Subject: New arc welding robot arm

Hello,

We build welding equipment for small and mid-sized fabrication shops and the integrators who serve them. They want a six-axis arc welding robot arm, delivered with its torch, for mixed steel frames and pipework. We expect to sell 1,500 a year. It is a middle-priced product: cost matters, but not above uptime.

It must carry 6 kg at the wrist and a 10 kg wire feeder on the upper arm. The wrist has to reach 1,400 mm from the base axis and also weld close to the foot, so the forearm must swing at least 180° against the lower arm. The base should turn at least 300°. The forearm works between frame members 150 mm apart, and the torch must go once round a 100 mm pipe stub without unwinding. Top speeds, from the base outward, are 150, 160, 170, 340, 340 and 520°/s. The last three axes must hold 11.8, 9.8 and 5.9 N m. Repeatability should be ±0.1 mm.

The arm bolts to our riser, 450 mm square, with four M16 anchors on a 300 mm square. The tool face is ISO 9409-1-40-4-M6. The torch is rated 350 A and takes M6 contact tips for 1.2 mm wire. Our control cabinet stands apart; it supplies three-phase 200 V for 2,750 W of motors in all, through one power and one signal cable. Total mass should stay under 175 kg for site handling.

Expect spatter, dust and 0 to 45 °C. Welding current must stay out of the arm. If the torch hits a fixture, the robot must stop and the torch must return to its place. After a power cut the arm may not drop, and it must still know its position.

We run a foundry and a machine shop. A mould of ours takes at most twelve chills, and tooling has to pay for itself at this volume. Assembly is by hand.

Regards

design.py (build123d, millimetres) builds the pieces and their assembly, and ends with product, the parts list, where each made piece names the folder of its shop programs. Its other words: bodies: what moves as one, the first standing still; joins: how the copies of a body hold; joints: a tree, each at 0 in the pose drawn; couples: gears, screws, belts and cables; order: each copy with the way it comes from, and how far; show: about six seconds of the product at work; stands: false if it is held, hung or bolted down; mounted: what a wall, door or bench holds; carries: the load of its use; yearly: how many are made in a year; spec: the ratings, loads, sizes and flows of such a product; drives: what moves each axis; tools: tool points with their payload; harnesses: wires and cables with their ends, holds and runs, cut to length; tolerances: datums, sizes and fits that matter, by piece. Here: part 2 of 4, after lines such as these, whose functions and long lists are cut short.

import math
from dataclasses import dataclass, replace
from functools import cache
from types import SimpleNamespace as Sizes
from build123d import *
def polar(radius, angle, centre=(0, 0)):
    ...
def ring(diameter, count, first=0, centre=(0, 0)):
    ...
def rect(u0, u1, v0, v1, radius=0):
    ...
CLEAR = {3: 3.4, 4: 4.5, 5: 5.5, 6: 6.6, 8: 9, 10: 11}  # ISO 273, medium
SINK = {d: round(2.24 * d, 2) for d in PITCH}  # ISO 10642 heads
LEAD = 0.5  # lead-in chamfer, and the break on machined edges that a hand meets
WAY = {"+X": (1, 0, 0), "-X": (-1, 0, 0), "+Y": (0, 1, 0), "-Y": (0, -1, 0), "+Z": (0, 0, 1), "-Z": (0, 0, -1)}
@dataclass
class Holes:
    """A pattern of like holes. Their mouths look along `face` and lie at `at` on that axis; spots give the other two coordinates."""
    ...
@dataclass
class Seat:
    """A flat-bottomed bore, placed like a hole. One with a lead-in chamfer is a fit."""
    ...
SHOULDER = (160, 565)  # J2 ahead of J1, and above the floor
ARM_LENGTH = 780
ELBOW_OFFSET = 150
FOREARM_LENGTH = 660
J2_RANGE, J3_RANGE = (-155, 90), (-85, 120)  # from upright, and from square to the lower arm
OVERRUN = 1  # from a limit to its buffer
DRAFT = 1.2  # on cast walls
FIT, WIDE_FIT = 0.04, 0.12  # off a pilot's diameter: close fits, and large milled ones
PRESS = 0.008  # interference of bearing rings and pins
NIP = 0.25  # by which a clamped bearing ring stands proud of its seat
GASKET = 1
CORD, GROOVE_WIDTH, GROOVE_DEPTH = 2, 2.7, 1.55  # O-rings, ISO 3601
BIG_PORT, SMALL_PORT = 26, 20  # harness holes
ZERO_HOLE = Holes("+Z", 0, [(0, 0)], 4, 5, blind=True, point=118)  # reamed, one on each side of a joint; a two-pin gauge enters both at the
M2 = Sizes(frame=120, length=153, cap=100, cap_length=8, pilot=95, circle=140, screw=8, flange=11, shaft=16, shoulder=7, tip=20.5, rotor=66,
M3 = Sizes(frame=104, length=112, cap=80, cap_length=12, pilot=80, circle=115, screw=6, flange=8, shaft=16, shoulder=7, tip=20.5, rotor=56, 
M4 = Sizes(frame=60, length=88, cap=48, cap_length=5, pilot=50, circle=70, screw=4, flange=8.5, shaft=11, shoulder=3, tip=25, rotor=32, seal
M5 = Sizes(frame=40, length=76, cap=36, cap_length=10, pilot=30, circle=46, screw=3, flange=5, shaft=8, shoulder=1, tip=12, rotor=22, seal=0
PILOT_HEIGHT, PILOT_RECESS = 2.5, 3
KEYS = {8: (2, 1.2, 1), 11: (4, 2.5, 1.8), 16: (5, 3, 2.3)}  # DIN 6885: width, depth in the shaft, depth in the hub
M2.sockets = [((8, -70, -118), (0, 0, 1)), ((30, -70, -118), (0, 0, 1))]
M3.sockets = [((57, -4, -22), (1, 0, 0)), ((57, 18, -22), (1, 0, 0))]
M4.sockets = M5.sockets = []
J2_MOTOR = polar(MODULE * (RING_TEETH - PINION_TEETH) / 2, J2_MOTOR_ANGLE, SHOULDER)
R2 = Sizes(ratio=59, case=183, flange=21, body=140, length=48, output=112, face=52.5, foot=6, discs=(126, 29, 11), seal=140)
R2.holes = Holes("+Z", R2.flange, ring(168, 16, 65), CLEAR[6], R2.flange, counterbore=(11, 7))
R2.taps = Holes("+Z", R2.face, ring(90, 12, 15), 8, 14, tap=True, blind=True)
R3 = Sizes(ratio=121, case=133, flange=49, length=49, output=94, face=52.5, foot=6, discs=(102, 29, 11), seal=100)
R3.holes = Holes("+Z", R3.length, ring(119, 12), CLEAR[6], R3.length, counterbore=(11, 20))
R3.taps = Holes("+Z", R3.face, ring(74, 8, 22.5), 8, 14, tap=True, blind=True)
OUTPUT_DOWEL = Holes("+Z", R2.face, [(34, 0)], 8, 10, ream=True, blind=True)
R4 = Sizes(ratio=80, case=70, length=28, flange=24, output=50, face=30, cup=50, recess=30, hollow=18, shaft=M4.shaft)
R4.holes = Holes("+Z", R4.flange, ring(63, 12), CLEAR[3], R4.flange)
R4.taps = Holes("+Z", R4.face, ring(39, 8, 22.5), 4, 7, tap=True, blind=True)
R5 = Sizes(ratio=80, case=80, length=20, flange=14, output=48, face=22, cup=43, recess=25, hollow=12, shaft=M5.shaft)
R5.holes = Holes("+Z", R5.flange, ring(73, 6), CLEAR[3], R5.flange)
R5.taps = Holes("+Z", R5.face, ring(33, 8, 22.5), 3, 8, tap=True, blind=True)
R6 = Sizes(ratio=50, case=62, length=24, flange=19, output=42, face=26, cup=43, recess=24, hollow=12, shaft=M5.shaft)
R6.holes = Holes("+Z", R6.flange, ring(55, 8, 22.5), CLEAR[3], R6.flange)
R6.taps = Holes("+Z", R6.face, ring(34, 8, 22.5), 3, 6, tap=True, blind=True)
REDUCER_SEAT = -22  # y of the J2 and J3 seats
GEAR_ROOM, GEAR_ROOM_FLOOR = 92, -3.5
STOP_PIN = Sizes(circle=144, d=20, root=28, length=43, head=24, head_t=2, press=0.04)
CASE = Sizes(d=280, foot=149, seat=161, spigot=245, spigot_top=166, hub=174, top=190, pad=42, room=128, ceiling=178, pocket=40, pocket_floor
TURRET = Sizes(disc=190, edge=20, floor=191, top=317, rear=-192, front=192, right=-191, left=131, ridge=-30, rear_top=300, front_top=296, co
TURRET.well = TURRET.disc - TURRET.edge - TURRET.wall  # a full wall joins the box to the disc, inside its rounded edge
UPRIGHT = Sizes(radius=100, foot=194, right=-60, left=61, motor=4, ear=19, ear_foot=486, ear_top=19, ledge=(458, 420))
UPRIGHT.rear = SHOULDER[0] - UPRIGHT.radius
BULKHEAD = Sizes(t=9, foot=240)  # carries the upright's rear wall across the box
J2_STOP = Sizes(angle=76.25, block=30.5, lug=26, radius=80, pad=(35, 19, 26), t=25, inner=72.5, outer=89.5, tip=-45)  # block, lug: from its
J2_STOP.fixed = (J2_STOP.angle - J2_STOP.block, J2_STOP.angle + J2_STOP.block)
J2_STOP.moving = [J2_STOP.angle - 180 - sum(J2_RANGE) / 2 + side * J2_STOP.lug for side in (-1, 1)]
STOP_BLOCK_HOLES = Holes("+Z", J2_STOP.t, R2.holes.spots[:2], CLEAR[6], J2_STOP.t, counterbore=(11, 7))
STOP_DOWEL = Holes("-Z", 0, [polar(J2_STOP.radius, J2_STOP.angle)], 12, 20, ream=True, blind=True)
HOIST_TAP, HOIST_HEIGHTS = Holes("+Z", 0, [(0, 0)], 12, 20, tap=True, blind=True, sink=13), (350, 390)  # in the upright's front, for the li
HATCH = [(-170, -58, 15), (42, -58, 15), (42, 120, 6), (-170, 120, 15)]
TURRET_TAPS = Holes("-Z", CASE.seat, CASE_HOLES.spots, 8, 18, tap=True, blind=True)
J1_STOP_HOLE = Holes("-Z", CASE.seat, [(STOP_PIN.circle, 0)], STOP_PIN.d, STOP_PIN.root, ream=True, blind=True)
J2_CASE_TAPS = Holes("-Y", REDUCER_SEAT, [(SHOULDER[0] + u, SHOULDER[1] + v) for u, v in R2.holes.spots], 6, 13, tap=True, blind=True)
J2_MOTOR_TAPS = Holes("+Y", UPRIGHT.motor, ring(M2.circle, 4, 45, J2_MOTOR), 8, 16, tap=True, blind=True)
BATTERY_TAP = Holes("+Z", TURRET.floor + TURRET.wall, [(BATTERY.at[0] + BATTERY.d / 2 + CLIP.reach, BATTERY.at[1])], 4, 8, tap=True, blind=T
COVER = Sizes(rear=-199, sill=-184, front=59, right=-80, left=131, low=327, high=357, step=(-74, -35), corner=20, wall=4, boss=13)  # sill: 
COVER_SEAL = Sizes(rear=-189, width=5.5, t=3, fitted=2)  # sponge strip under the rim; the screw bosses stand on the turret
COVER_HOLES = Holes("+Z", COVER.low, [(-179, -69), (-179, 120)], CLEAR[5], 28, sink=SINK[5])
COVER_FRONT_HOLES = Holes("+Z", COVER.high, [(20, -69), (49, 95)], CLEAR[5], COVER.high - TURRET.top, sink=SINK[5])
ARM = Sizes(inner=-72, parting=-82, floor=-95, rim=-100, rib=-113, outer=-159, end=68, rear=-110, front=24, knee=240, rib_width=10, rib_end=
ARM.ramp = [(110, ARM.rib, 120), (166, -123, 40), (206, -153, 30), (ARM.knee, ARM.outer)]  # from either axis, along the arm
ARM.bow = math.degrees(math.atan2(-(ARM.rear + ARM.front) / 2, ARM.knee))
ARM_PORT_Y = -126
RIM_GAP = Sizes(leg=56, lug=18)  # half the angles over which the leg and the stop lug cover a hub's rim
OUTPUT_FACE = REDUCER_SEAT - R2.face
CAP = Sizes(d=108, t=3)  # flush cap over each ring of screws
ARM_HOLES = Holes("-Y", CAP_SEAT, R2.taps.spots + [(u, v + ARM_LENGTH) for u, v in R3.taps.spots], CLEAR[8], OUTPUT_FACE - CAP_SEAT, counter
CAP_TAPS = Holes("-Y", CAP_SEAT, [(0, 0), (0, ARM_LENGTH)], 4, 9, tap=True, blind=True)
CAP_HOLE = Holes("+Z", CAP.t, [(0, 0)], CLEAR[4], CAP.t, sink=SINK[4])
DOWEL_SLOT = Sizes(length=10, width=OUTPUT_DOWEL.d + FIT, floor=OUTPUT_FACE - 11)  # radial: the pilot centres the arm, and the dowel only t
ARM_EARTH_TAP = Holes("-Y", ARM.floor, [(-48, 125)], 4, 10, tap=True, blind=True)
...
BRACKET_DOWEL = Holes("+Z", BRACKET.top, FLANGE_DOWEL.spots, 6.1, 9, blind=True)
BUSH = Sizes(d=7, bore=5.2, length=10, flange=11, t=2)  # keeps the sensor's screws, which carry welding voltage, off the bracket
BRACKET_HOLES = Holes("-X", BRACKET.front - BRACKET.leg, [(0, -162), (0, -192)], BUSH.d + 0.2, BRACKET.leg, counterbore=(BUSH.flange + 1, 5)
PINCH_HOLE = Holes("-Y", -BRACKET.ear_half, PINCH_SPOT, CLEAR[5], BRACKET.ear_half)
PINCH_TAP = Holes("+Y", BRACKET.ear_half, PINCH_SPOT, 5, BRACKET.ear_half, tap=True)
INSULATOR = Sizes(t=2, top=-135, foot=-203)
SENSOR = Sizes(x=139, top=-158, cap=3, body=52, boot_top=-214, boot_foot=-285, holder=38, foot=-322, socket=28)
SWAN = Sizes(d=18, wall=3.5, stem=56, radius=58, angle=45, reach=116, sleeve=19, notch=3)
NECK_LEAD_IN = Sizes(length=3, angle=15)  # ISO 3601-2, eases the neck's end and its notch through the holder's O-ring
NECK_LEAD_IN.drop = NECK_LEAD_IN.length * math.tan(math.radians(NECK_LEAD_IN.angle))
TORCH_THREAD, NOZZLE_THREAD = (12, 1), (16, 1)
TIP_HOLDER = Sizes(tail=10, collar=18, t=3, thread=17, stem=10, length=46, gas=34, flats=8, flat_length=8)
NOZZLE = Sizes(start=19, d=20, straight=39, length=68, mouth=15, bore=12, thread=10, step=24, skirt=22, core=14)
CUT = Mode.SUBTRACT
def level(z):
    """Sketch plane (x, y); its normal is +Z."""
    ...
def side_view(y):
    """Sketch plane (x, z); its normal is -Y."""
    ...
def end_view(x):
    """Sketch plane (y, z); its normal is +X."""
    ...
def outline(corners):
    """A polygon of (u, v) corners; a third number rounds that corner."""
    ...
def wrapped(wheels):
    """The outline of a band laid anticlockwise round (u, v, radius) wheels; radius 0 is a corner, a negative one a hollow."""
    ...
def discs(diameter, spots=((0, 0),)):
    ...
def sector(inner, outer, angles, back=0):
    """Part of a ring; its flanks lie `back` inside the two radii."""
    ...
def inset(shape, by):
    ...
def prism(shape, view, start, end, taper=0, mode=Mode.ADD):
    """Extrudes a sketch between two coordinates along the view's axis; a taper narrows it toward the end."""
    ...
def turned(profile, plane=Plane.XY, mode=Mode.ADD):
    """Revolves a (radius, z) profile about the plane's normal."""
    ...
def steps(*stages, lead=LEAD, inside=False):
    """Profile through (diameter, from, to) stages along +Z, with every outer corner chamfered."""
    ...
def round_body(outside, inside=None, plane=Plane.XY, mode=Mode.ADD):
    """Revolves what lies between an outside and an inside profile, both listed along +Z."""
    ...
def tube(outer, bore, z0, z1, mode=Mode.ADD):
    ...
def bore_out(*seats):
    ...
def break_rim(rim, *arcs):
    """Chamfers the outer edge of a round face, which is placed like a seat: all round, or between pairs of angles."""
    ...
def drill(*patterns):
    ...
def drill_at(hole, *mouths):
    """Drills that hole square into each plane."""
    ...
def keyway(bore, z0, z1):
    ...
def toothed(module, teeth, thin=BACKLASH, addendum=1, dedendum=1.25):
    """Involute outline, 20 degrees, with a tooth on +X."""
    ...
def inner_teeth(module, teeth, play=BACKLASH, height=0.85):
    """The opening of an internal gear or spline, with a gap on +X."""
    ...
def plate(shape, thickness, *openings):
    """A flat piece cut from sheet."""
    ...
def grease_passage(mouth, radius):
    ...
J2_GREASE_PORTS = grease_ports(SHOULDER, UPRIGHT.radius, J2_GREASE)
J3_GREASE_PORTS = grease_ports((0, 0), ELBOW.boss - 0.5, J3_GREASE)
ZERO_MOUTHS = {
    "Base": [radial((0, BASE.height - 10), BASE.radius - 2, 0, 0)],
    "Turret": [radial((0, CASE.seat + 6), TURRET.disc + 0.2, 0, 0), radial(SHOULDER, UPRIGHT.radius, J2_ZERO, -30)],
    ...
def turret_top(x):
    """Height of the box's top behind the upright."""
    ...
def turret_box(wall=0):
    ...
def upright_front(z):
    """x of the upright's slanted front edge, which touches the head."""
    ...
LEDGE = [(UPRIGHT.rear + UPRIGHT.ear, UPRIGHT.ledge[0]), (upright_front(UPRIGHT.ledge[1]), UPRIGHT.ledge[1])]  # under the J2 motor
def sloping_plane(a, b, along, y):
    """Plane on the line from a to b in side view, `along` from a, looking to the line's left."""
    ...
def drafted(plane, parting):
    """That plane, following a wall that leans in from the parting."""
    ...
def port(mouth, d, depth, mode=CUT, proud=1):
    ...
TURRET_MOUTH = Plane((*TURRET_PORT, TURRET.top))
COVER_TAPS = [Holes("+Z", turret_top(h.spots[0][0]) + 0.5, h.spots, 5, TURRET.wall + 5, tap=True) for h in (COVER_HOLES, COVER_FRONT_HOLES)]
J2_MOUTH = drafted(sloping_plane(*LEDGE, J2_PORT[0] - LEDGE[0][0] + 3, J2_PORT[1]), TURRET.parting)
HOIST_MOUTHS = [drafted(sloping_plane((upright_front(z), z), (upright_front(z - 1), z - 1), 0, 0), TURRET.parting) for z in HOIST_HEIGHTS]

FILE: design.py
@cache
def turret_form():
    t, u = TURRET, UPRIGHT
    foot = t.front_top - 6
    profile = wrapped([(u.rear, foot, 0), (u.foot, foot, 0), (*SHOULDER, u.radius)])
    with BuildPart() as part:
        prism(profile, side_view, t.parting, u.right, DRAFT)
        fillet([e for e in part.edges().group_by(Axis.Y)[0] if e.center().Z > foot + 9], 10)
        prism(profile, side_view, t.parting, u.motor, DRAFT)
        fillet([e for e in part.edges().group_by(Axis.Y)[-1] if e.center().Z > foot + 9], 19)
        with BuildPart(mode=Mode.PRIVATE) as buttress:
            prism(outline([(u.rear, foot), (u.foot, foot), LEDGE[1], (*LEDGE[0], 16), (LEDGE[0][0], SHOULDER[1]), (u.rear, SHOULDER[1])]), side_view, t.parting, u.left, DRAFT)
            with BuildSketch(end_view(u.rear - 1)):
                with BuildLine():
                    ear = TangentArc((u.left, u.ear_foot), (u.ear_top, SHOULDER[1]), tangent=(0, 1))
                    Polyline(ear @ 1, (u.left + 1, SHOULDER[1]), (u.left + 1, u.ear_foot), ear @ 0)
                make_face()
            extrude(amount=u.ear + 2, mode=CUT)
        add(buttress.part)
        add(turret_box())
        turned([(0, CASE.seat), (t.disc, CASE.seat), (t.disc, t.floor, t.edge), (0, t.floor)])
    return part.part


@cache
def turret_core():
    t, u, wall = TURRET, UPRIGHT, TURRET.wall + 2
    with BuildPart() as part:
        foot, top = t.front_top - 20, u.ledge[1] - wall + 2
        prism(outline([(u.rear + wall, foot), (upright_front(foot) - wall - 3, foot), (upright_front(top) - wall, top), (u.rear + wall, u.ledge[0] - wall + 2)]),
              side_view, u.right + wall, u.left - wall + 1)
        fillet(part.edges(), 6)
        with BuildPart(mode=Mode.PRIVATE) as throat:
            high = SHOULDER[1] - 40
            prism(outline([(u.rear + wall + 1, top - 20), (upright_front(top - 20) - wall - 2, top - 20), (upright_front(high) - wall - 2, high), (u.rear + wall + 1, high)]), side_view, u.right + wall + 1, u.motor - wall)
            prism(discs(2 * u.radius + 2, [SHOULDER]), side_view, u.right, u.motor, mode=CUT)
            fillet(throat.edges().filter_by(Axis.Y), 5)
        add(throat.part)
        add(turret_box(t.wall))
        prism(outline(rect(u.rear - 1, u.rear - 1 + BULKHEAD.t, BULKHEAD.foot, t.top, 3)), side_view, t.right, t.left, mode=CUT)
        for holes in COVER_TAPS:
            prism(discs(COVER.boss - 1, holes.spots), level, holes.at - holes.depth, t.top, mode=CUT)
        with BuildPart(mode=Mode.PRIVATE) as well:
            turned([(0, t.well_floor), (t.well, t.well_floor, 6), (t.well, t.floor + 2 * t.wall), (0, t.floor + 2 * t.wall)])
            split(bisect_by=side_view(CASE.spigot / 2 + 1), keep=Keep.TOP)
        add(well.part)
        prism(outline(rect(STOP_PIN.circle - 18, t.well + 2, -20, 20, 6)), level, t.well_floor - 1, t.floor + t.wall, mode=CUT)  # boss of the stop pin
        for mouth in HOIST_MOUTHS:
            port(mouth, 26, HOIST_TAP.drill_depth + 7)
        prism(discs(CASE.spigot - 6), level, CASE.seat - 5, t.well_floor + 1)
        prism(outline(HATCH), level, t.rear_top - 20, t.top + 1)
        port(TURRET_MOUTH, BIG_PORT, 2 * t.wall, Mode.ADD)
        port(J2_MOUTH, SMALL_PORT, 2 * t.wall, Mode.ADD)
    return part.part


GEAR_CASE_SEAT = Seat("-Z", CASE.seat, (0, 0), CASE.spigot, TURRET.well_floor - CASE.seat + 1)
DISC_RIM = Seat("-Z", CASE.seat, (0, 0), 2 * TURRET.disc, TURRET.floor - CASE.seat)
J2_SEAT = Seat("-Y", UPRIGHT.right, SHOULDER, R2.case, REDUCER_SEAT - UPRIGHT.right)
J2_GEAR_ROOM = Seat("-Y", REDUCER_SEAT, SHOULDER, GEAR_ROOM, GEAR_ROOM_FLOOR - REDUCER_SEAT, 0)
J2_MOTOR_SEAT = Seat("+Y", UPRIGHT.motor, J2_MOTOR, M2.pilot, PILOT_RECESS)
J2_PINION_HOLE = Seat("+Y", UPRIGHT.motor, J2_MOTOR, CASE.pocket, UPRIGHT.motor - GEAR_ROOM_FLOOR + 1, 0)


def make_turret():
    with BuildPart() as part:
        add(turret_form())
        add(turret_core(), mode=CUT)
        bore_out(GEAR_CASE_SEAT, J2_SEAT, J2_GEAR_ROOM, J2_MOTOR_SEAT, J2_PINION_HOLE)
        break_rim(DISC_RIM)
        drill(TURRET_TAPS, J1_STOP_HOLE, J2_CASE_TAPS, J2_MOTOR_TAPS, BATTERY_TAP, *COVER_TAPS)
        drill_at(HOIST_TAP, *HOIST_MOUTHS)
        drill_at(ZERO_HOLE, *ZERO_MOUTHS["Turret"])
        for mouth in J2_GREASE_PORTS:
            grease_passage(mouth, UPRIGHT.radius)
    return part.part


def stop_block_outline():
    with BuildSketch() as sketch:
        add(sector(R2.body / 2 + 0.7, R2.case / 2 - 0.7, J2_STOP.fixed, J2_STOP.pad[0] / 2))
        fillet(sketch.vertices(), 1)
    return sketch.sketch


def make_stop_block():
    with BuildPart() as part:
        prism(stop_block_outline(), level, 0, J2_STOP.t)
        drill(STOP_BLOCK_HOLES, STOP_DOWEL)
    return part.part


def under_cover(lift=0):
    """All that lies below the turret's top, on which the cover sits."""
    t = TURRET
    with BuildPart() as part:
        prism(outline([(-260, 240), (120, 240), (120, t.top + lift), (t.ridge, t.top + lift), (-260, turret_top(-260) + lift)]), side_view, -150, 200)
    return part.part


@cache
def cover_hood(wall=0):
    c, foot = COVER, TURRET.rear_top - 5
    with BuildPart() as part:
        rear, small, large = (c.sill, 5, c.corner - wall) if wall else (c.rear, 3, c.corner)
        prism(outline([(rear, c.right + wall, small), (c.front - wall, c.right + wall, large), (c.front - wall, c.left - wall, large), (rear, c.left - wall, small)]),
              level, foot, c.high - wall, 1.5)
        shift = wall / 3
        prism(outline([(c.rear - 1, c.low - wall), (c.step[0] + shift, c.low - wall), (c.step[1] + shift, c.high - wall), (c.rear - 1, c.high - wall)]), side_view, c.right - 1, c.left + 1, mode=CUT)
        if wall:
            fillet([e for e in part.edges() if e.bounding_box().min.Z > foot + 1], 2)
            for holes in (COVER_HOLES, COVER_FRONT_HOLES):
                for x, y in holes.spots:  # screw bosses, run into the walls next to them
                    sides = [(x - c.boss / 2, c.rear), (x + c.boss / 2, c.front), (y - c.boss / 2, c.right), (y + c.boss / 2, c.left)]
                    prism(outline(rect(*(2 * far - near if abs(far - near) < c.boss else near for near, far in sides), 4)), level, holes.at, foot, 1.5, CUT)
    return part.part


def seal_band(t, beyond=0):
    """The band under the cover's rim, up to t above the turret's top; `beyond` widens it outward."""
    c, s = COVER, COVER_SEAL
    rim = outline([(s.rear, c.right + 0.5, 7), (c.front - 0.5, c.right + 0.5, c.corner), (c.front - 0.5, c.left - 0.5, c.corner), (s.rear, c.left - 0.5, 7)])
    with BuildPart() as part:
        prism(inset(rim, -beyond) if beyond else rim, level, TURRET.floor, c.high)
        prism(inset(rim, s.width), level, TURRET.floor, c.high, mode=CUT)
        add(under_cover(t), mode=Mode.INTERSECT)
    return part.part


def make_cover_seal():
    with BuildPart() as part:
        add(seal_band(COVER_SEAL.t))
        add(under_cover(), mode=CUT)
    return part.part


def make_turret_cover():
    with BuildPart() as part:
        add(cover_hood())
        add(cover_hood(COVER.wall), mode=CUT)
        add(under_cover(), mode=CUT)
        add(seal_band(COVER_SEAL.fitted, COVER.corner), mode=CUT)
        drill(COVER_HOLES, COVER_FRONT_HOLES)
    return part.part


# ================================================================ lower arm
def both_ends(points):
    return points + [(p[0], ARM_LENGTH - p[1], *p[2:]) for p in reversed(points)]


def bowed(u, v, radius=0):
    """A point across (u) and along (v) the arm's lower leg, which leans back from the line of the axes."""
    return *polar(v, 90 + ARM.bow, polar(u, ARM.bow)), radius


def upper(points):
    return [(p[0], ARM_LENGTH - p[1], *p[2:]) for p in reversed(points)]


ARM_MOUTHS = [sloping_plane(bowed(10, ARM.mouth), bowed(-10, ARM.mouth), 10, ARM_PORT_Y), sloping_plane(*upper([bowed(10, ARM.mouth), bowed(-10, ARM.mouth)]), 10, ARM_PORT_Y)]


def arm_pockets():
    a, half, corner = ARM, ARM.end - ARM.rib_width, 16
    mouth = [bowed(half - corner, a.mouth - corner, corner), bowed(corner - half, a.mouth - corner, corner)]
    foot = [(half, -a.rib_end), (a.end + 4, -a.rib_end), (a.end + 4, -90)]  # the lower ribs end bluntly
    return [wrapped([*(bowed(-u, v) for u, v in foot), *(bowed(u, v) for u, v in reversed(foot)), *mouth]), wrapped(upper([(0, 0, half), *mouth]))]


@cache
def arm_form():
    a = ARM
    profile = wrapped([(0, 0, a.end), (a.front, a.knee, 0), (a.front, ARM_LENGTH - a.knee, 0), (0, ARM_LENGTH, a.end), (a.rear, ARM_LENGTH - a.knee, 0), (a.rear, a.knee, 0)])
    with BuildPart() as part:
        prism(profile, side_view, a.parting, a.outer, DRAFT)
        fillet(part.edges().group_by(Axis.Y)[0], a.edge)
        prism(profile, side_view, a.parting, a.inner, DRAFT)
        fillet(part.edges().group_by(Axis.Y)[-1], a.edge - 1)
        # the ribs fall from the box toward both ends
        ramp = [(y, z, *r) for z, y, *r in a.ramp]
        beyond = a.outer - 5
        prism(outline([(beyond, -90), (a.floor, -90), (a.floor, -30), (a.rib, 0), *ramp, (beyond, a.knee)]), end_view, -150, 150, mode=CUT)
        prism(outline(upper([(beyond, -90), (a.rim, -90), (a.rim, -4), (a.rib, 8, 14), *ramp, (beyond, a.knee)])), end_view, -150, 150, mode=CUT)
        turned([(0, -a.inner), (a.low_hub - 0.3, -a.inner), (a.low_hub, -a.parting), (a.end - 4, -a.floor), (0, -a.floor)], side_view(0))
        turned([(0, -a.inner), (a.high_hub - 0.3, -a.inner), (a.high_hub, -a.parting), (a.high_hub - 0.4, -a.rim, 17), (0, -a.rim)], side_view(0).shift_origin((0, 0, ARM_LENGTH)))
        with BuildPart(mode=Mode.PRIVATE) as lug:  # J2 stop
            s, face, back = J2_STOP, -a.inner, -a.floor
            lean = (face + s.tip) * math.tan(math.radians(DRAFT))
            turned([(a.end - 5, face), (s.inner - lean, face), (s.inner, -s.tip), (s.outer - lean, -s.tip), (s.outer, -a.parting), (a.end + 4, back), (a.end - 5, back)], side_view(0))
            prism(sector(a.end - 9, s.outer + 4, s.moving, s.pad[0] / 2 - lean), side_view, a.floor - 1, s.tip + 1, DRAFT, Mode.INTERSECT)
        add(lug.part)
    return part.part


@cache
def arm_core():
    """The room in the box, its two ports, and the pockets that they open into."""
    a = ARM
    half, start = a.end - a.wall - 2, a.mouth + a.wall
    with BuildPart() as part:
        rear, front = (a.rear + a.wall + 1, bowed(-half, start)[1] + 2), (a.front - a.wall - 1, bowed(half, start)[1])
        prism(outline(both_ends([rear, front])), side_view, a.inner - a.wall, a.outer + a.wall + 3)
        fillet(part.edges(), 7)
        for mouth in ARM_MOUTHS:
            port(mouth, BIG_PORT, 2 * a.wall, Mode.ADD)
        for pocket in arm_pockets():
            prism(pocket, side_view, a.floor, a.outer - 6)
    return part.part


OUTPUT_SEATS = [Seat("+Y", ARM.inner, centre, reducer.output, ARM.inner - OUTPUT_FACE) for centre, reducer in zip(CAP_TAPS.spots, (R2, R3))]
CAP_RECESSES = [Seat("-Y", ARM.floor, centre, CAP.d + 0.5, CAP.t) for centre in CAP_TAPS.spots]
HUB_RIMS = [replace(seat, d=2 * (radius - 0.3), depth=ARM.inner - ARM.parting) for seat, radius in zip(OUTPUT_SEATS, (ARM.low_hub, ARM.high_hub))]
LEG_ANGLE, LUG_ANGLE = 90 + ARM.bow, sum(J2_STOP.moving) / 2
HUB_ARCS = [[(LUG_ANGLE + RIM_GAP.lug, LEG_ANGLE - RIM_GAP.leg), (LEG_ANGLE + RIM_GAP.leg, 360 + LUG_ANGLE - RIM_GAP.lug)], [(RIM_GAP.leg - LEG_ANGLE, 360 - LEG_ANGLE - RIM_GAP.leg)]]


def dowel_slots():
    with BuildSketch() as sketch:
        with Locations(*CAP_TAPS.spots), Locations(*OUTPUT_DOWEL.spots):
            SlotOverall(DOWEL_SLOT.length, DOWEL_SLOT.width)
    return sketch.sketch

def make_lower_arm():
    with BuildPart() as part:
        add(arm_form())
        add(arm_core(), mode=CUT)
        bore_out(*OUTPUT_SEATS, *CAP_RECESSES)
        for rim, arcs in zip(HUB_RIMS, HUB_ARCS):
            break_rim(rim, *arcs)
        prism(dowel_slots(), side_view, OUTPUT_FACE, DOWEL_SLOT.floor, mode=CUT)
        drill(ARM_HOLES, CAP_TAPS, ARM_EARTH_TAP)
        drill_at(ZERO_HOLE, *ZERO_MOUTHS["Lower arm"])
    return part.part


def make_hub_cap():
    with BuildPart() as part:
        prism(discs(CAP.d), level, 0, CAP.t)
        drill(CAP_HOLE)
    return part.part


# ================================================================ elbow, J3 and J4
J4_LINE = end_view(0).shift_origin((0, 0, ELBOW_OFFSET))


def elbow_slope(along, y):
    """Plane on the side box's sloping underside."""
    return drafted(sloping_plane(ELBOW.box[1], ELBOW.box[0], along, y), ELBOW.parting)


def elbow_underside(x, y):
    return drafted(Plane((x, y, ELBOW.under), x_dir=(1, 0, 0), z_dir=(0, 0, -1)), ELBOW.parting)


def bumper_seat(angle, side):
    """Seat of the buffer that lands flat on the lower arm's front (1) or rear (-1) flank at that angle of J3."""
    along = 270 - ARM.bow - angle
    centre = polar(ARM.end + BUMPER.height - 2, along + 90 * side, polar(BUMPER.lever, along))
    return sloping_plane(centre, polar(-side, along, centre), 0, BUMPER.y)


ELBOW_MOUTH, J3_MOUTH = elbow_slope(*ELBOW_PORT), elbow_underside(*J3_PORT)
J4_LEAD_MOUTH = Plane((J4_PORT[0], ELBOW.parting, J4_PORT[1]), z_dir=WAY["+Y"])
BUMPER_BOSSES = [bumper_seat(J3_RANGE[0] - OVERRUN, 1), bumper_seat(J3_RANGE[1] + OVERRUN, -1)]
BUMPER_SEATS = [drafted(plane, ELBOW.parting) for plane in BUMPER_BOSSES]
FEEDER_MOUTHS = [drafted(sloping_plane((x0, z0), (x1, z1), (x1 - x0) / 2, y), ELBOW.parting) for x0, x1, z0, z1, reach in ELBOW.blocks for y in (ELBOW.parting - 11, reach + 11)]


@cache
def elbow_form():
    e = ELBOW
    with BuildPart() as part:
        # side box and feeder pads
        prism(outline(e.box), side_view, e.parting, e.right, DRAFT)
        fillet(part.edges().group_by(Axis.Y)[0], 2.5)
        for x0, x1, z0, z1, reach in e.blocks:
            prism(outline([(x0, e.top - 12), (x1, e.top - 12), (x1, z1), (x0, z0)]), side_view, e.parting, reach, DRAFT)
        prism(outline([(e.rear, 20), (70, 20), (70, e.top - 20), (e.rear, e.top - 20)]), side_view, e.parting, e.wall_right, DRAFT)
        for seat, height in zip(BUMPER_BOSSES, (34, 14)):  # bosses of the buffers
            corners = [seat.from_local_coords((u, 0, v)) for u, v, _ in rect(-BUMPER.boss / 2, BUMPER.boss / 2, -height, 0)]
            prism(outline([(p.X, p.Z, 2) for p in corners]), side_view, e.parting, BUMPER.y - BUMPER.boss / 2, DRAFT)
        # J3 boss with its shelf and the hood over the motor
        profile = wrapped([(0, 0, e.boss), (122, e.under - 40, -40), (e.front, e.under, 0), (e.front, ELBOW_OFFSET, 0), (e.drum_rear, ELBOW_OFFSET, 0), (e.drum_rear, e.shelf, 0), (-56, e.shelf - 18, 18)])
        prism(profile, side_view, e.parting, e.wall_right, DRAFT)
        prism(discs(2 * e.boss - 1), side_view, e.wall_right, e.collar, DRAFT)
        with BuildPart(mode=Mode.PRIVATE) as boss:
            prism(profile, side_view, e.parting, e.left, DRAFT)
            prism(outline([(e.motor, -90), (e.motor, -2), (e.left, 56), (e.left + 1, 56), (e.left + 1, -90)]), end_view, -90, 120, mode=CUT)
            prism(outline(rect(-64, 72, -60, 68, 10)), side_view, e.left, e.motor, 2, CUT)
        add(boss.part)
        prism(outline([(-38, e.shelf - 3), (e.drum_rear + 8, e.shelf - 3), (e.drum_rear + 8, 128)]), side_view, e.left - 7, e.left)  # gusset
        # J4 barrel and the web that ties it to the box
        with BuildPart(mode=Mode.PRIVATE) as barrel:
            prism(wrapped([(e.parting, e.under + 1, 0), (0, ELBOW_OFFSET, e.drum), (e.parting, e.top, 0)]), end_view, e.drum_rear, e.front)
            fillet([edge for edge in barrel.edges().group_by(Axis.X)[0] if edge.center().Y > e.parting + 1], 14)
        add(barrel.part)
        round_body([(e.drum - 0.5, e.front - 1), (e.drum - 0.5, e.drum_front), *steps((DRUM.bore - WIDE_FIT, e.drum_front - LEAD, e.drum_front + DRUM.spigot))[1:]], plane=J4_LINE)
        prism(outline(rect(-32, 32, ELBOW_OFFSET - 32, ELBOW_OFFSET + 32, 6)), end_view, e.drum_rear, J4_MOTOR_X)
    return part.part


@cache
def elbow_core():
    e = ELBOW
    with BuildPart() as part:
        prism(inset(outline([p[:2] for p in e.box]), e.wall + 1), side_view, e.wall_right, e.right + e.lid_wall)
        fillet(part.edges(), 5)
        prism(outline(e.window), side_view, e.right + e.lid_wall + 1, e.right - 4)
        rear, front = J4_SEAT_X + J4_SEAT_DEPTH, e.front - 12
        turned([(0, J4_MOTOR_X - 3), (M4.pilot / 2 - 3, J4_MOTOR_X - 3), (M4.pilot / 2 - 3, rear), (J4_ROOM / 2, rear, 6), (J4_ROOM / 2, front, 6), (J4_MOUTH / 2, front, 3),
                (J4_MOUTH / 2, e.drum_front + 10), (0, e.drum_front + 10)], J4_LINE)
        prism(outline(rect(rear + 1, front - 1, ELBOW_OFFSET - 50, ELBOW_OFFSET + 50, 8)), side_view, e.wall_right - 6, 0)
        port(BUMPER_SEATS[1], 18, BUMPER_TAP.drill_depth + 6)
        port(ELBOW_MOUTH, BIG_PORT, 2 * e.wall, Mode.ADD)
        port(J3_MOUTH, SMALL_PORT, 4 * e.wall, Mode.ADD)
    return part.part


J3_SEAT = Seat("-Y", ELBOW.collar, (0, 0), R3.case, REDUCER_SEAT - ELBOW.collar)
J3_GEAR_ROOM = replace(J2_GEAR_ROOM, centre=(0, 0))
J3_MOTOR_SEAT = Seat("+Y", ELBOW.motor, (0, 0), M3.pilot, PILOT_RECESS)
J3_PINION_HOLE = Seat("+Y", ELBOW.motor, (0, 0), J3_SHAFT_HOLE, ELBOW.motor - GEAR_ROOM_FLOOR + 1, 0)
J4_SEAT = Seat("+X", J4_SEAT_X + J4_SEAT_DEPTH, (0, ELBOW_OFFSET), R4.case, J4_SEAT_DEPTH)
J4_MOTOR_SEAT = Seat("-X", J4_MOTOR_X, (0, ELBOW_OFFSET), M4.pilot, J4_SEAT_X - J4_MOTOR_X)
BARREL_RIM = Seat("+X", ELBOW.drum_front, (0, ELBOW_OFFSET), 2 * ELBOW.drum - 1, ELBOW.drum_front - ELBOW.front)


def make_elbow_housing():
    with BuildPart() as part:
        add(elbow_form())
        add(elbow_core(), mode=CUT)
        bore_out(J3_SEAT, J3_GEAR_ROOM, J3_MOTOR_SEAT, J3_PINION_HOLE, J4_SEAT, J4_MOTOR_SEAT)
        break_rim(BARREL_RIM)
        port(J4_LEAD_MOUTH, SMALL_PORT, 12)
        drill(J3_CASE_TAPS, J3_MOTOR_TAPS, J4_MOTOR_TAPS, J4_CASE_TAPS, DRUM_TAPS, ELBOW_LID_TAPS, ELBOW_CLIP_TAPS, PLUG_BRACKET_TAPS)
        for mouth in J3_GREASE_PORTS:
            grease_passage(mouth, ELBOW.boss)
        drill_at(BUMPER_TAP, *BUMPER_SEATS)
        drill_at(FEEDER_TAP, *FEEDER_MOUTHS)
        drill_at(ELBOW_ZERO_HOLE, *ZERO_MOUTHS["Elbow housing"])
    return part.part


def make_elbow_cover():
    with BuildPart() as part:
        prism(outline(ELBOW_LID), level, 0, ELBOW_LID_T)
        drill(ELBOW_LID_HOLES)
    return part.part


def make_elbow_gasket():
    return plate(outline(ELBOW_LID), GASKET, outline(ELBOW.window), discs(CLEAR[4], ELBOW_LID_TAPS.spots))


PLUG_FOOT = [(2 * PLUGS.t, PLUGS.stem), (4 * PLUGS.t, PLUGS.stem, 1), (4 * PLUGS.t, PLUGS.low, 3), (PLUGS.foot, PLUGS.low, 3), (PLUGS.foot, PLUGS.top, 3), (2 * PLUGS.t, PLUGS.top)]
PLUG_HEAD = [(PLUGS.top, 2 * PLUGS.t), (PLUGS.top, PLUGS.head[1], 3), (PLUGS.head[2], PLUGS.head[1], 3), (PLUGS.head[2], PLUGS.head[0], 3), (PLUGS.stem, PLUGS.head[0] - 6, 3), (PLUGS.stem, 2 * PLUGS.t)]
PLUG_WINDOWS = [rect(row - 3.7, row + 3.7, z - 1.5 * ways - 0.7, z + 1.5 * ways + 0.7) for row, z, ways in PLUGS.places.values()]  # Micro-Fit 3.0, two rows


def make_plug_bracket():
    p = PLUGS
    with BuildPart() as part:
        add(plate(outline(PLUG_FOOT), p.t, discs(CLEAR[4], [(x - p.x, z) for x, z in PLUG_BRACKET_TAPS.spots])))
        bend = end_view(2 * p.t) * outline(rect(p.stem, p.top, 0, p.t))
        revolve(bend.faces(), Axis((2 * p.t, 0, 2 * p.t), (0, 1, 0)), 90)
        prism(outline(PLUG_HEAD), end_view, 0, p.t)
        for window in PLUG_WINDOWS:
            prism(outline(window), end_view, 0, p.t, mode=CUT)
    return part.part


BEARING_FRONT = CROSS_ROLLER.x + CROSS_ROLLER.width
J4_DRUM = ([(DRUM.neck - LEAD, DRUM.rear), (DRUM.neck, DRUM.rear + LEAD), (DRUM.neck, DRUM.groove - 2), (DRUM.radius, DRUM.groove), (DRUM.front_radius, DRUM.front - 1), (DRUM.front_radius - 1, DRUM.front)],
           steps((DRUM.bore, DRUM.rear, CROSS_ROLLER.x + NIP), (CROSS_ROLLER.d, CROSS_ROLLER.x + NIP, BEARING_FRONT), (NECK_SEAL[1], BEARING_FRONT, DRUM.front), inside=True))


def make_j4_drum():
    with BuildPart() as part:
        round_body(*J4_DRUM)
        drill(DRUM_HOLES, CLAMP_HOLES)
        drill_at(ZERO_HOLE, *ZERO_MOUTHS["J4 drum"])
    return part.part


def make_j4_clamp_ring():
    with BuildPart() as part:
        add(plate(discs(CLAMP_RING.d), CLAMP_RING.t, discs(CLAMP_RING.bore)))
        drill(CLAMP_TAPS)
    return part.part


J4_HUB_BLANK = steps((R4.recess - FIT, -J4_HUB.pilot, 0), (J4_HUB.d, 0, J4_HUB.t), (J4_HUB.neck, J4_HUB.t, J4_HUB.length))


def spline_bore():
    return inner_teeth(SPLINE.module, SPLINE.teeth, SPLINE.play, 0.6)


def make_j4_hub():
    with BuildPart() as part:
        round_body(J4_HUB_BLANK)
        prism(spline_bore(), level, -J4_HUB.pilot, J4_HUB.length, mode=CUT)
        with BuildSketch(level(J4_HUB.slit_root)):
            Rectangle(J4_HUB.d, J4_HUB.slit)
            Rectangle(J4_HUB.slit, J4_HUB.d)
        extrude(amount=J4_HUB.length, mode=CUT)
        drill(J4_HUB_HOLES)
    return part.part


SPLINE_END, SPLINE_TIP = J4_SHAFT.rear + SPLINE.length, SPLINE.module * (SPLINE.teeth + 2)
J4_SHAFT_BLANK = [*steps((SPLINE_TIP, J4_SHAFT.rear, SPLINE_END))[:2], (SPLINE_TIP / 2, SPLINE_END), (J4_SHAFT.d / 2, SPLINE_END + SPLINE.run_out), (J4_SHAFT.d / 2, J4_SHAFT_HOLES.at),
                  *steps((J4_SHAFT.flange, J4_SHAFT_HOLES.at, CROSS_ROLLER.x), (JOURNAL_BORE - FIT, CROSS_ROLLER.x, CROSS_ROLLER.x + J4_SHAFT.pilot))]


def harness_slot():
    radius, width, half_angle = J4_SHAFT.slot
    with BuildSketch() as sketch:
        with BuildLine(mode=Mode.PRIVATE):
            arc = CenterArc((0, 0), radius, 90 - half_angle, 2 * half_angle)
        SlotArc(arc, width)
    return sketch.sketch


def make_j4_shaft():
    with BuildPart() as part:
        round_body(J4_SHAFT_BLANK)
        with BuildSketch(level(J4_SHAFT.rear)):
            Circle(J4_SHAFT.d)
            add(toothed(SPLINE.module, SPLINE.teeth, SPLINE.play, addendum=1.1), mode=CUT)
        extrude(amount=SPLINE.length + SPLINE.run_out, mode=CUT)
        prism(harness_slot(), level, J4_SHAFT_HOLES.at, CROSS_ROLLER.x + J4_SHAFT.pilot, mode=CUT)
        drill(J4_SHAFT_HOLES)
    return part.part


# ================================================================ forearm
WRIST_CENTRE = (FOREARM_LENGTH, 0)


def neck_section(x, half_width, half_height, fullness):
    """A section between an ellipse and a rectangle; both halves lean in from the parting."""
    slope, halves = math.tan(math.radians(2 * DRAFT)), []
    for side in (1, -1):
        points = []
        for k in range(17):
            s, c = math.sin(math.pi * k / 16), math.cos(math.pi * k / 16)
            reach = (abs(s) ** fullness + abs(c) ** fullness) ** (-1 / fullness)
            points.append((x, side * half_width * reach * s, (half_height - slope * half_width * reach * s) * reach * c))
        halves.append(Edge.make_spline(points))
    return Face(Wire(halves))


def tongue(rear, half, corner):
    """Outline that runs from a square rear end round the wrist centre."""
    return wrapped([(rear + corner, half - corner, corner), (rear + corner, corner - half, corner), (*WRIST_CENTRE, half)])


def belt_channel():
    return tongue(FOREARM.channel_x, FOREARM.channel, 7)


def motor_window(x, *further):
    ends = (x - MOTOR_WINDOW / 2, x + MOTOR_WINDOW / 2, *further)
    return outline(rect(min(ends), max(ends), 0.5 - FOREARM.channel, FOREARM.channel - 0.5, 5))


def motor_windows(side):
    return [motor_window(WRIST_MOTOR_X[side]), motor_window(WRIST_MOTOR_X[-side], PLUG_ROOM[side])]


@cache
def forearm_form():
    f = FOREARM
    profile = wrapped([(f.root, f.root_half, 0), (f.root, -f.root_half, 0), (f.root + 10, -f.half, 0), (*WRIST_CENTRE, f.half), (f.root + 10, f.half, 0)])
    with BuildPart() as part:
        prism(profile, side_view, 0, f.side, DRAFT)
        prism(outline([(f.root - 1, f.root_t), (f.full, f.side), (f.root - 1, f.side)]), level, -50, 50, mode=CUT)
        fillet([e for e in part.edges() if e.bounding_box().min.Y > f.root_t - 1 and (abs(e.center().Z) > 30 or e.geom_type != GeomType.LINE)], 4)
        prism(tongue(LID.rear, LID.half, 2), side_view, f.root_t, f.seat)
        mirror(about=Plane.XZ)
        loft([neck_section(*row) for row in NECK])
    return part.part


@cache
def fork_gap():
    f = FOREARM
    with BuildPart() as part:
        edge = f.half + 1
        prism(outline([(f.fork_root - 40, edge + 5), (f.fork_root - 40, edge), (f.fork_root, edge, f.nose), (f.fork_root, -edge, f.nose), (f.fork_root - 40, -edge), (f.fork_root - 40, -edge - 5),
                       (FOREARM_LENGTH + 50, -edge - 5), (FOREARM_LENGTH + 50, edge + 5)]), side_view, -f.cheek, f.cheek)
        prism(discs(f.pad, [WRIST_CENTRE]), side_view, f.fork, f.cheek, mode=CUT)  # seat of the J5 output
    return part.part


@cache
def forearm_core():
    f = FOREARM
    with BuildPart() as part:
        half = f.half - f.wall - 0.5
        prism(outline([(f.root + 8, -half, 8), (f.fork_root - f.wall, -half, f.nose - 4), (f.fork_root - f.wall, half, f.nose - 4), (f.root + 8, half, 8)]), side_view, -f.fork, f.fork)
        fillet(part.edges().group_by(Axis.Y)[0] + part.edges().group_by(Axis.Y)[-1], 5)
        bore = JOURNAL_BORE / 2 - 2
        turned([(0, CROSS_ROLLER.x - 5), (bore, CROSS_ROLLER.x - 5), (bore, f.neck - 2), (30, f.neck + 12, 10), (33, f.root + 14), (0, f.root + 14)], end_view(0))
        for x, width, corner in NECK_ROOM:
            with BuildSketch(end_view(x)):
                RectangleRounded(width, width, corner)
        loft(ruled=True)
    return part.part


JOURNAL = steps((CROSS_ROLLER.bore, JOURNAL_TAPS.at, FOREARM.neck + 2))
SEAL_RING = steps((NECK_SEAL[0], BEARING_FRONT, FOREARM.neck), lead=1), steps((CROSS_ROLLER.bore - FIT, BEARING_FRONT, FOREARM.neck), inside=True)
JOURNAL_SEAT = Seat("-X", JOURNAL_TAPS.at, (0, 0), JOURNAL_BORE, 30)
FORK_SEATS = {side: Seat(LID_TAPS[side].face, side * FOREARM.floor, WRIST_CENTRE, SLEEVE.d, FOREARM.floor - FOREARM.fork) for side in (1, -1)}


def make_forearm():
    f = FOREARM
    with BuildPart() as part:
        add(forearm_form())
        round_body(JOURNAL, plane=end_view(0))
        add(fork_gap(), mode=CUT)
        add(forearm_core(), mode=CUT)
        bore_out(JOURNAL_SEAT)
        for side in (1, -1):
            for window in motor_windows(side):
                prism(window, side_view, 0, side * f.floor, mode=CUT)
            prism(belt_channel(), side_view, side * f.floor, side * f.seat, mode=CUT)
            bore_out(FORK_SEATS[side])
            drill(LID_TAPS[side], PLATE_TAPS[side])
        drill(JOURNAL_TAPS, CHEEK_TAPS, CHEEK_HOLES)
        drill_at(ZERO_HOLE, *ZERO_MOUTHS["Forearm"])
    return part.part


def make_seal_ring():
    """Hard track of the neck seal, and shoulder of the J4 bearing."""
    with BuildPart() as part:
        round_body(*SEAL_RING)
    return part.part


def lid_recess():
    return tongue(WRIST_MOTOR_X[1] - 19, 19, 9)


def make_forearm_cover():
    """Lies with its hollow side up."""
    with BuildPart() as part:
        add(plate(tongue(LID.rear, LID.half, 2), LID.t, discs(LID_HOLES.d, LID_HOLES.spots)))
        chamfer(part.faces().sort_by(Axis.Z)[0].outer_wire().edges(), LEAD)
        prism(lid_recess(), level, LID.t - LID.recess, LID.t, mode=CUT)
    return part.part


def make_forearm_gasket():
    return plate(tongue(LID.rear, LID.half, 2), GASKET, tongue(FOREARM.channel_x, FOREARM.channel - 0.5, 7), discs(CLEAR[4], LID.spots))


def make_motor_plate():
    p = MOTOR_PLATE
    with BuildPart() as part:
        with BuildSketch():
            RectangleRounded(p.length + 2, p.height, 6)
            Circle(M5.pilot / 2 + 0.1, mode=CUT)
            with Locations(*p.spots):
                SlotCenterToCenter(p.slot, CLEAR[4], mode=CUT)
        extrude(amount=p.t)
        drill(MOTOR_PLATE_TAPS)
    return part.part


PULLEY_BLANK = (steps((PULLEY.hub, PULLEY.foot, PULLEY.back), (PULLEY.flange, PULLEY.back, PULLEY.face), (PULLEY.d, PULLEY.face, PULLEY.top), lead=0),
                steps((M5.shaft, PULLEY.foot, PULLEY.top), lead=0))


def pulley_teeth():
    width, depth = PULLEY.groove
    with BuildSketch() as sketch:
        Circle(PULLEY.d / 2)
        with PolarLocations(PULLEY.d / 2, PULLEY.teeth):
            SlotOverall(2 * depth, width, mode=CUT)
        fillet([v for v in sketch.vertices() if math.hypot(v.X, v.Y) > PULLEY.d / 2 - 0.01], PULLEY.tip)
    return sketch.sketch


def make_pulley():
    with BuildPart() as part:
        round_body(*PULLEY_BLANK)
        with BuildSketch(level(PULLEY.face)):
            Circle(PULLEY.flange / 2)
            add(pulley_teeth(), mode=CUT)
        extrude(amount=PULLEY.top - PULLEY.face, mode=CUT)
        keyway(M5.shaft, PULLEY.foot, PULLEY.top)
    return part.part


def make_pulley_flange():
    return plate(discs(PULLEY.flange), PULLEY.washer, discs(CLEAR[3] - 0.2))


def key_seat(z):
    """Outline (y, z) of a key and its seat."""
    with BuildSketch() as sketch:
        with Locations((0, z)):
            SlotOverall(KEY_LENGTH, KEYS[M5.shaft][0], rotation=90)
    return sketch.sketch


KEY_FLOOR = M5.shaft / 2 - KEYS[M5.shaft][1]
SHAFT_SEAT, SHAFT_STUB = M5.shaft + PRESS, M5.shaft - FIT / 2  # under bearings, and under keyed hubs
PILOT_SHOULDER = J5_SHAFT.pilot + PILOT_BEARING[2]
J5_SHAFT_BLANK = steps((SHAFT_STUB, J5_SHAFT.foot, J5_SHAFT.pilot - LEAD), (SHAFT_SEAT, J5_SHAFT.pilot, PILOT_SHOULDER), (J5_SHAFT.waist, PILOT_SHOULDER, J5_SHAFT.collar),
                       (PULLEY.hub, J5_SHAFT.collar, OUTER_BEARING), (SHAFT_SEAT, OUTER_BEARING, PULLEY.foot - LEAD), (SHAFT_STUB, PULLEY.foot, SHAFT_END), lead=0.3)


def make_j5_shaft():
    with BuildPart() as part:
        round_body(J5_SHAFT_BLANK)
        for z in (GENERATOR_KEY, PULLEY_KEY):
            prism(key_seat(z), end_view, KEY_FLOOR, M5.shaft, mode=CUT)
        drill(END_TAP, J5_FOOT_TAP)
    return part.part


def sleeve_blank(*bores):
    s = SLEEVE
    return steps((s.d - 0.02, bores[0][1], FOREARM.floor), (s.flange, FOREARM.floor, s.top)), steps(*bores, lead=0.3, inside=True)


# Each circlip lies at the end of its sleeve that pliers can reach: J5's inward, a mitre sleeve's outward, away from the gear.
J5_SLEEVE = sleeve_blank((SMALL_BEARING[1], SLEEVE.short, PULLEY.foot), (SLEEVE.lip, PULLEY.foot, SLEEVE.top))
MITRE_SLEEVE = sleeve_blank((SLEEVE.lip, SLEEVE.long, INNER_BEARING), (SMALL_BEARING[1], INNER_BEARING, SLEEVE.top))
CLIP_ROOM = SLEEVE.clip[1] + 0.1
J5_CLIP_GROOVE, MITRE_CLIP_GROOVE = (OUTER_BEARING - CLIP_ROOM, OUTER_BEARING), (PULLEY.foot, PULLEY.foot + CLIP_ROOM)


def sleeve(blank, groove, holes):
    with BuildPart() as part:
        round_body(*blank)
        tube(SLEEVE.clip[0], 0, *groove, CUT)
        drill(holes)
    return part.part


def make_j5_sleeve():
    return sleeve(J5_SLEEVE, J5_CLIP_GROOVE, J5_SLEEVE_HOLES)


def make_mitre_sleeve():
    return sleeve(MITRE_SLEEVE, MITRE_CLIP_GROOVE, SLEEVE_HOLES)


INNER_SPACER, OUTER_SPACER = ([steps((d, INNER_BEARING + SMALL_BEARING[2], OUTER_BEARING), lead=0) for d in pair] for pair in ((PULLEY.hub, M5.shaft + 0.2), (SMALL_BEARING[1] - 0.1, SLEEVE.lip)))


def make_inner_spacer():
    with BuildPart() as part:
        round_body(*INNER_SPACER)
    return part.part


def make_outer_spacer():
    with BuildPart() as part:
        round_body(*OUTER_SPACER)
    return part.part


CONE = MITRE.module * MITRE.teeth / math.sqrt(2)  # apex to heel, and pitch radius of the equivalent spur gear
TOE = 1 - MITRE.face / CONE


def on_cone(height, across=0, share=1):
    """Point of a mitre tooth: height above the pitch cone and distance across at the heel, at that share of the way from the apex."""
    return Vector((CONE + height) / math.sqrt(2), across, (CONE - height) / math.sqrt(2)) * share


def mitre_gap(height):
    """Half the width of a tooth gap at the heel."""
    base = CONE * math.cos(math.radians(20))
    roll = [math.tan(a) - a for a in (math.radians(20), math.acos(min(base / (CONE + height), 1)))]
    return (CONE + height) * ((math.pi * MITRE.module / 2 + MITRE.backlash) / (2 * CONE) - roll[0] + roll[1])


MITRE_ROOT = -1.25 * MITRE.module
MITRE_BLANK = [(p.X, p.Z) for p in (on_cone(MITRE.module, share=TOE), on_cone(MITRE.module))]
MITRE_BLANK += [(MITRE_BLANK[1][0], MITRE_BLANK[1][1] + 0.3), (9.5, MITRE.back), (MITRE.hub / 2, MITRE.back), (MITRE.hub / 2, INNER_BEARING - MITRE.shim)]
MITRE_SHAFT_BLANK = steps((SHAFT_SEAT, math.ceil(MITRE_BLANK[0][1]), PULLEY.foot - LEAD), (SHAFT_STUB, PULLEY.foot, SHAFT_END), lead=0.3)


def make_mitre_shaft():
    with BuildPart() as part:
        round_body(MITRE_SHAFT_BLANK)
        prism(key_seat(PULLEY_KEY), end_view, KEY_FLOOR, M5.shaft, mode=CUT)
        drill(END_TAP, MITRE_PIN_HOLE)
    return part.part


def make_mitre_gear():
    """Straight mitre gear, with the cones' apex at the origin and a gap on +X."""
    heights = [MITRE_ROOT, -0.5 * MITRE.module, 0.3 * MITRE.module, 1.2 * MITRE.module]
    sections = []
    for share in (TOE - 0.2, 1.1):
        left, right = ([on_cone(h, side * mitre_gap(h), share) for h in heights] for side in (1, -1))
        sections.append(Face(Wire([Edge.make_line(right[0], left[0]), Edge.make_line(*left[:2]), Edge.make_three_point_arc(*left[1:]), Edge.make_line(left[3], right[3]),
                                   Edge.make_three_point_arc(*right[:0:-1]), Edge.make_line(right[1], right[0])])))
    with BuildPart() as gap:
        loft(sections, ruled=True)
    with BuildPart() as part:
        round_body(MITRE_BLANK)
        with PolarLocations(0, MITRE.teeth):
            add(gap.part, mode=CUT)
        tube(M5.shaft, 0, 0, INNER_BEARING, CUT)
        drill(MITRE_PIN_HOLE)
    return part.part


# ================================================================ wrist head and tool flange
@cache
def head_form(stock=0):
    h = HEAD
    with BuildPart() as part:
        lean = (h.half + stock) * math.tan(math.radians(DRAFT))
        turned([(0, -h.half - stock), (h.radius - lean, -h.half - stock), (h.radius, 0), (h.radius - lean, h.half + stock), (0, h.half + stock)], side_view(0))
        prism(discs(2 * h.nose), level, 0, h.foot - stock)
        turned([(0, -h.half - stock), (h.room / 2 + 2, -h.half - stock), (h.room / 2, -h.room_floor, 6), (0, -h.room_floor)], side_view(0), CUT)  # gear room
    return part.part

J5_CASE_SEAT = Seat("+Y", HEAD.half, (0, 0), R5.case, HEAD.half - J5_SEAT)
HEAD_BEARING_SEAT = Seat("-Y", -HEAD.half, (0, 0), HEAD_BEARING[1] - 2 * PRESS, HEAD_BEARING_DEPTH)
HEAD_CLIP_GROOVE = Seat("-Y", HEAD_CLIP.edge - HEAD.half, (0, 0), HEAD_CLIP.groove, HEAD_CLIP.room, 0)
HEAD_HOLE = Seat("-Y", -HEAD.half, (0, 0), HEAD.hole, HEAD.half + HEAD.room_floor, 0)
J6_CASE_SEAT = Seat("-Z", HEAD.foot, (0, 0), R6.case, J6_SEAT - HEAD.foot)
J6_POCKET = Seat("-Z", J6_SEAT, (0, 0), HEAD.pocket, -FOREARM.floor - J6_SEAT, 0)
DROP_SEAT = Seat("-Z", -FOREARM.floor, (0, 0), SLEEVE.d, 16)


def make_wrist_head():
    with BuildPart() as part:
        add(head_form())
        bore_out(J5_CASE_SEAT, HEAD_BEARING_SEAT, HEAD_CLIP_GROOVE, HEAD_HOLE, J6_CASE_SEAT, J6_POCKET, DROP_SEAT)
        drill(J5_CASE_TAPS, J6_CASE_TAPS, HEAD_SLEEVE_TAPS)
        drill_at(ZERO_HOLE, *ZERO_MOUTHS["Wrist head"])
    return part.part


FLANGE_BLANK = steps((R6.recess - FIT, -TOOL_FLANGE.pilot, 0), (TOOL_FLANGE.d, 0, TOOL_FLANGE.t))
TOOL_SEAT = Seat("+Z", TOOL_FLANGE.t, (0, 0), TOOL_FLANGE.recess, TOOL_FLANGE.recess_depth, 0.3)


def make_tool_flange():
    with BuildPart() as part:
        round_body(FLANGE_BLANK)
        bore_out(TOOL_SEAT)
        drill(FLANGE_HOLES, FLANGE_TAPS, FLANGE_DOWEL)
    return part.part


# ================================================================ torch
MOUNT_BLANK = steps((TOOL_FLANGE.recess - FIT, -MOUNT.pilot, 0), (MOUNT.d, 0, MOUNT.t), (MOUNT.stub - 0.02, MOUNT.t, MOUNT.t + MOUNT.length))


def make_torch_mount():
    with BuildPart() as part:
        round_body(MOUNT_BLANK)
        drill(MOUNT_HOLES, MOUNT_DOWEL)
    return part.part


@cache
def bracket_form():
    b, back = BRACKET, BRACKET.front - BRACKET.leg
    with BuildPart() as part:
        prism(outline([(0, b.top), (0, b.under), (back - 13, b.under, 2), (back, b.under - 14, 2), (back, b.foot), (b.front, b.foot), (b.front, b.top - 5), (b.front - 5, b.top)]), side_view, -b.half, b.half)
        prism(discs(b.ring), level, b.under, b.top)
        split(bisect_by=end_view(b.notch), keep=Keep.TOP)
        prism(outline(rect(b.ear, 0, -b.ear_half, b.ear_half, 2)), level, b.under, b.top)
    return part.part


CLAMP_BORE = Seat("+Z", BRACKET.top, (0, 0), MOUNT.stub, MOUNT.length)


def make_torch_bracket():
    b = BRACKET
    with BuildPart() as part:
        add(bracket_form())
        bore_out(CLAMP_BORE)
        prism(outline(rect(b.ear, 0, -b.slit / 2, b.slit / 2)), level, b.under, b.top, mode=CUT)
        drill(BRACKET_DOWEL, BRACKET_HOLES, PINCH_HOLE, PINCH_TAP)
    return part.part


def make_insulating_plate():
    return plate(outline(rect(-BRACKET.half, BRACKET.half, INSULATOR.foot, INSULATOR.top, 1)), INSULATOR.t, discs(BUSH.d + 0.5, BRACKET_HOLES.spots))


SWAN_BEND = polar(SWAN.radius, -SWAN.angle, (-SWAN.radius, -SWAN.stem))
SWAN_END = polar(SWAN.reach, -90 - SWAN.angle, SWAN_BEND)


def swan_tube(outer, bore, beyond=0):
    with BuildPart() as part:
        with BuildLine(Plane.XZ) as path:
            stem = Line((0, 0), (0, -SWAN.stem))
            bend = TangentArc(stem @ 1, SWAN_BEND, tangent=(0, -1))
            Line(bend @ 1, polar(beyond, -90 - SWAN.angle, SWAN_END))
        with BuildSketch():
            Circle(outer / 2)
            Circle(bore / 2, mode=CUT)
        sweep(path=path.line)
    return part.part


TORCH_END = Plane((SWAN_END[0], 0, SWAN_END[1]), x_dir=(0, 1, 0), z_dir=(SWAN_END[0] - SWAN_BEND[0], 0, SWAN_END[1] - SWAN_BEND[1]))


def make_swan_neck():
    with BuildPart() as part:
        add(swan_tube(SWAN.d, SWAN.d - 2 * SWAN.wall))
        end_face = part.faces().sort_by(Axis.Z)[-1]
        chamfer(end_face.outer_wire().edges(), NECK_LEAD_IN.drop, NECK_LEAD_IN.length, reference=end_face)
        port(TORCH_END, TORCH_THREAD[0], TIP_HOLDER.tail + 2)
        prism(outline([(-SWAN.notch, 0), (0, -SWAN.notch), (SWAN.notch, 0)]), end_view, 0, SWAN.d, mode=CUT)
    return part.part


def make_neck_sleeve():
    with BuildPart() as part:
        add(swan_tube(SWAN.sleeve, SWAN.d))
        prism(discs(SENSOR.holder), level, 1, -SENSOR.socket - 0.5, mode=CUT)
    return part.part


RELIEF = (10.4, 2)  # run-out of the M12 x 1 threads: diameter, width
HOLDER_BLANK = (steps((TORCH_THREAD[0], -TIP_HOLDER.tail, 0), (TIP_HOLDER.collar, 0, TIP_HOLDER.t), (TORCH_THREAD[0], TIP_HOLDER.t, TIP_HOLDER.thread), (TIP_HOLDER.stem, TIP_HOLDER.thread, TIP_HOLDER.length)),
                steps((5, -TIP_HOLDER.tail, TIP_HOLDER.length), lead=0))
TIP_TAP = Holes("+Z", TIP_HOLDER.length, [(0, 0)], 6, 8, tap=True)
GAS_HOLES = [Holes(face, TIP_HOLDER.stem / 2, [(0, TIP_HOLDER.gas)], 2, TIP_HOLDER.stem) for face in ("+X", "+Y")]


def make_tip_holder():
    with BuildPart() as part:
        round_body(*HOLDER_BLANK)
        for z in (-RELIEF[1], TIP_HOLDER.t):
            tube(TORCH_THREAD[0] + 1, RELIEF[0], z, z + RELIEF[1], CUT)
        t = TIP_HOLDER
        for side in (1, -1):  # spanner flats
            prism(outline(rect(-t.stem, t.stem, t.gas - t.flat_length / 2, t.gas + t.flat_length / 2)), end_view, side * t.flats / 2, side * t.stem, mode=CUT)
        drill(TIP_TAP, *GAS_HOLES)
    return part.part


NOZZLE_CORE = NOZZLE_THREAD[0] - NOZZLE_THREAD[1]
NOZZLE_BLANK = ([(NOZZLE.d / 2, 0), (NOZZLE.d / 2, NOZZLE.straight), (NOZZLE.mouth / 2, NOZZLE.length)],
                steps((NOZZLE_CORE, 0, NOZZLE.step), (NOZZLE.bore, NOZZLE.step, NOZZLE.length), lead=0))


def make_nozzle():
    with BuildPart() as part:
        round_body(*NOZZLE_BLANK)
        tube(NOZZLE_THREAD[0], 0, 0, NOZZLE.thread, CUT)
    return part.part


# ================================================================ standard parts
CAP_HEADS = {3: (5.5, 2.5), 4: (7, 3), 5: (8.5, 4), 6: (10, 5), 8: (13, 6), 10: (16, 8)}  # ISO 4762: head, key


def hexagon(across, z0, z1, mode=Mode.ADD):
    prism(outline(ring(across / math.cos(math.pi / 6), 6)), level, z0, z1, mode=mode)


@cache
def screw(name):
    """ISO 4762, 7380, 10642 or 4026 by its name, such as "ISO4762 M6x20"."""
    standard, size = name.split(" M")
    d, length = map(int, size.split("x"))
    r, (head, key) = d / 2, CAP_HEADS[d]
    crown, key = {"ISO4762": ([(r, 0), (head / 2, 0), (head / 2, 0.9 * d), (head / 2 - 0.09 * d, d)], key),
                  "ISO7380": ([(r, 0), (0.92 * d, 0), (0.92 * d, 0.55 * d, 0.45 * d), (0.42 * d, 0.55 * d)], 0.63 * d),
                  "ISO10642": ([(r, r - SINK[d] / 2), (SINK[d] / 2, 0)], 0.63 * d),
                  "ISO4026": ([(r, 0)], r)}[standard]
    top = crown[-1][1]
    with BuildPart() as part:
        turned([(0, -length), (r - 0.4, -length), (r, 0.4 - length), *crown, (0, top)])
        hexagon(key, top, top - 0.4 * d, CUT)
    return part.part


def washer_screw(name, washer):
    """Cap screw with a captive washer, ISO 10644; the washer stands on z = 0."""
    with BuildPart() as part:
        add(Pos(0, 0, washer[2]) * screw(name))
        tube(washer[1], 0, 0, washer[2])
    return part.part


@cache
def plain_ring(bore, outer, width):
    with BuildPart() as part:
        tube(outer, bore, 0, width)
    return part.part


@cache
def o_ring(bore):
    with BuildPart() as part:
        Torus((bore + CORD) / 2, CORD / 2)
    return part.part


def lip_seal(shaft, outer, width):
    """DIN 3760 A, with its press allowance; its open side is at z = 0."""
    r0, r1 = shaft / 2, outer / 2 + 0.1
    with BuildPart() as part:
        turned([(r1 - 1.5, 0), (r1, 0), (r1, width), (r0 + 1, width), (r0 - 0.2, 2), (r0 + 0.6, 1), (r0 + 2, 1), (r0 + 2.4, width - 1.6), (r1 - 1.5, width - 1.6)])
    return part.part


@cache
def bearing_ring(bore, outer, width, which):
    """Inner ring of a sealed ball bearing, or its outer ring with balls and seals."""
    r0, r1 = bore / 2, outer / 2
    land, band = r0 + 0.32 * (r1 - r0), r0 + 0.7 * (r1 - r0)
    lip = land + 0.03
    with BuildPart() as part:
        turned(rect(r0, land, 0, width) if which == "inner" else [(band, 0.3), (lip, 0.3), (lip, width - 0.3), (band, width - 0.3), (band, width), (r1, width), (r1, 0), (band, 0)])
    return part.part


def roller_ring(bore, outer, width, which):
    """Inner or outer ring of a crossed roller bearing; the row of rollers is a band on the inner ring."""
    r0, r1 = bore / 2, outer / 2
    land, band = r0 + 0.32 * (r1 - r0), r0 + 0.7 * (r1 - r0)
    gap = 0.03 if which == "outer" else 0
    race = [(land + gap, 0), (land + gap, 0.25 * width - gap), (band + gap, 0.25 * width - gap), (band + gap, 0.75 * width + gap), (land + gap, 0.75 * width + gap), (land + gap, width)]
    with BuildPart() as part:
        if which == "inner":
            turned([(r0, width), (r0, 0), *race])
        else:
            turned([(band, 0.3), (land + gap, 0.3), *race[1:-1], (land + gap, width - 0.3), (band, width - 0.3), (band, width), (r1, width), (r1, 0), (band, 0)])
    return part.part


def circlip(groove, thickness, bore):  # DIN 472
    with BuildPart() as part:
        tube(groove, bore, -thickness, 0)
        prism(outline(rect(0, groove, -1.5, 1.5)), level, -thickness, 0, mode=CUT)
    return part.part


def make_j4_sealing_cap():
    """With its press allowance; its closed side is at z = 0."""
    c = SEALING_CAP
    with BuildPart() as part:
        round_body(steps((R4.hollow + c.press, -c.width, 0)))
        tube(R4.hollow - 2 * c.wall, 0, -c.width, -c.wall, CUT)
    return part.part


def make_parallel_key():  # DIN 6885 A 2x2x8
    with BuildPart() as part:
        prism(key_seat(0), end_view, KEY_FLOOR, KEY_FLOOR + KEYS[M5.shaft][0])
    return part.part


def make_grease_nipple():  # DIN 71412 A M6
    with BuildPart() as part:
        turned([(0, -5), (3, -5), (3, 1), (2.2, 3), (2.2, 5), (3.25, 6.5, 1), (1.5, 8.5), (0, 8.5)])
        hexagon(7, 1, 3.5)
    return part.part
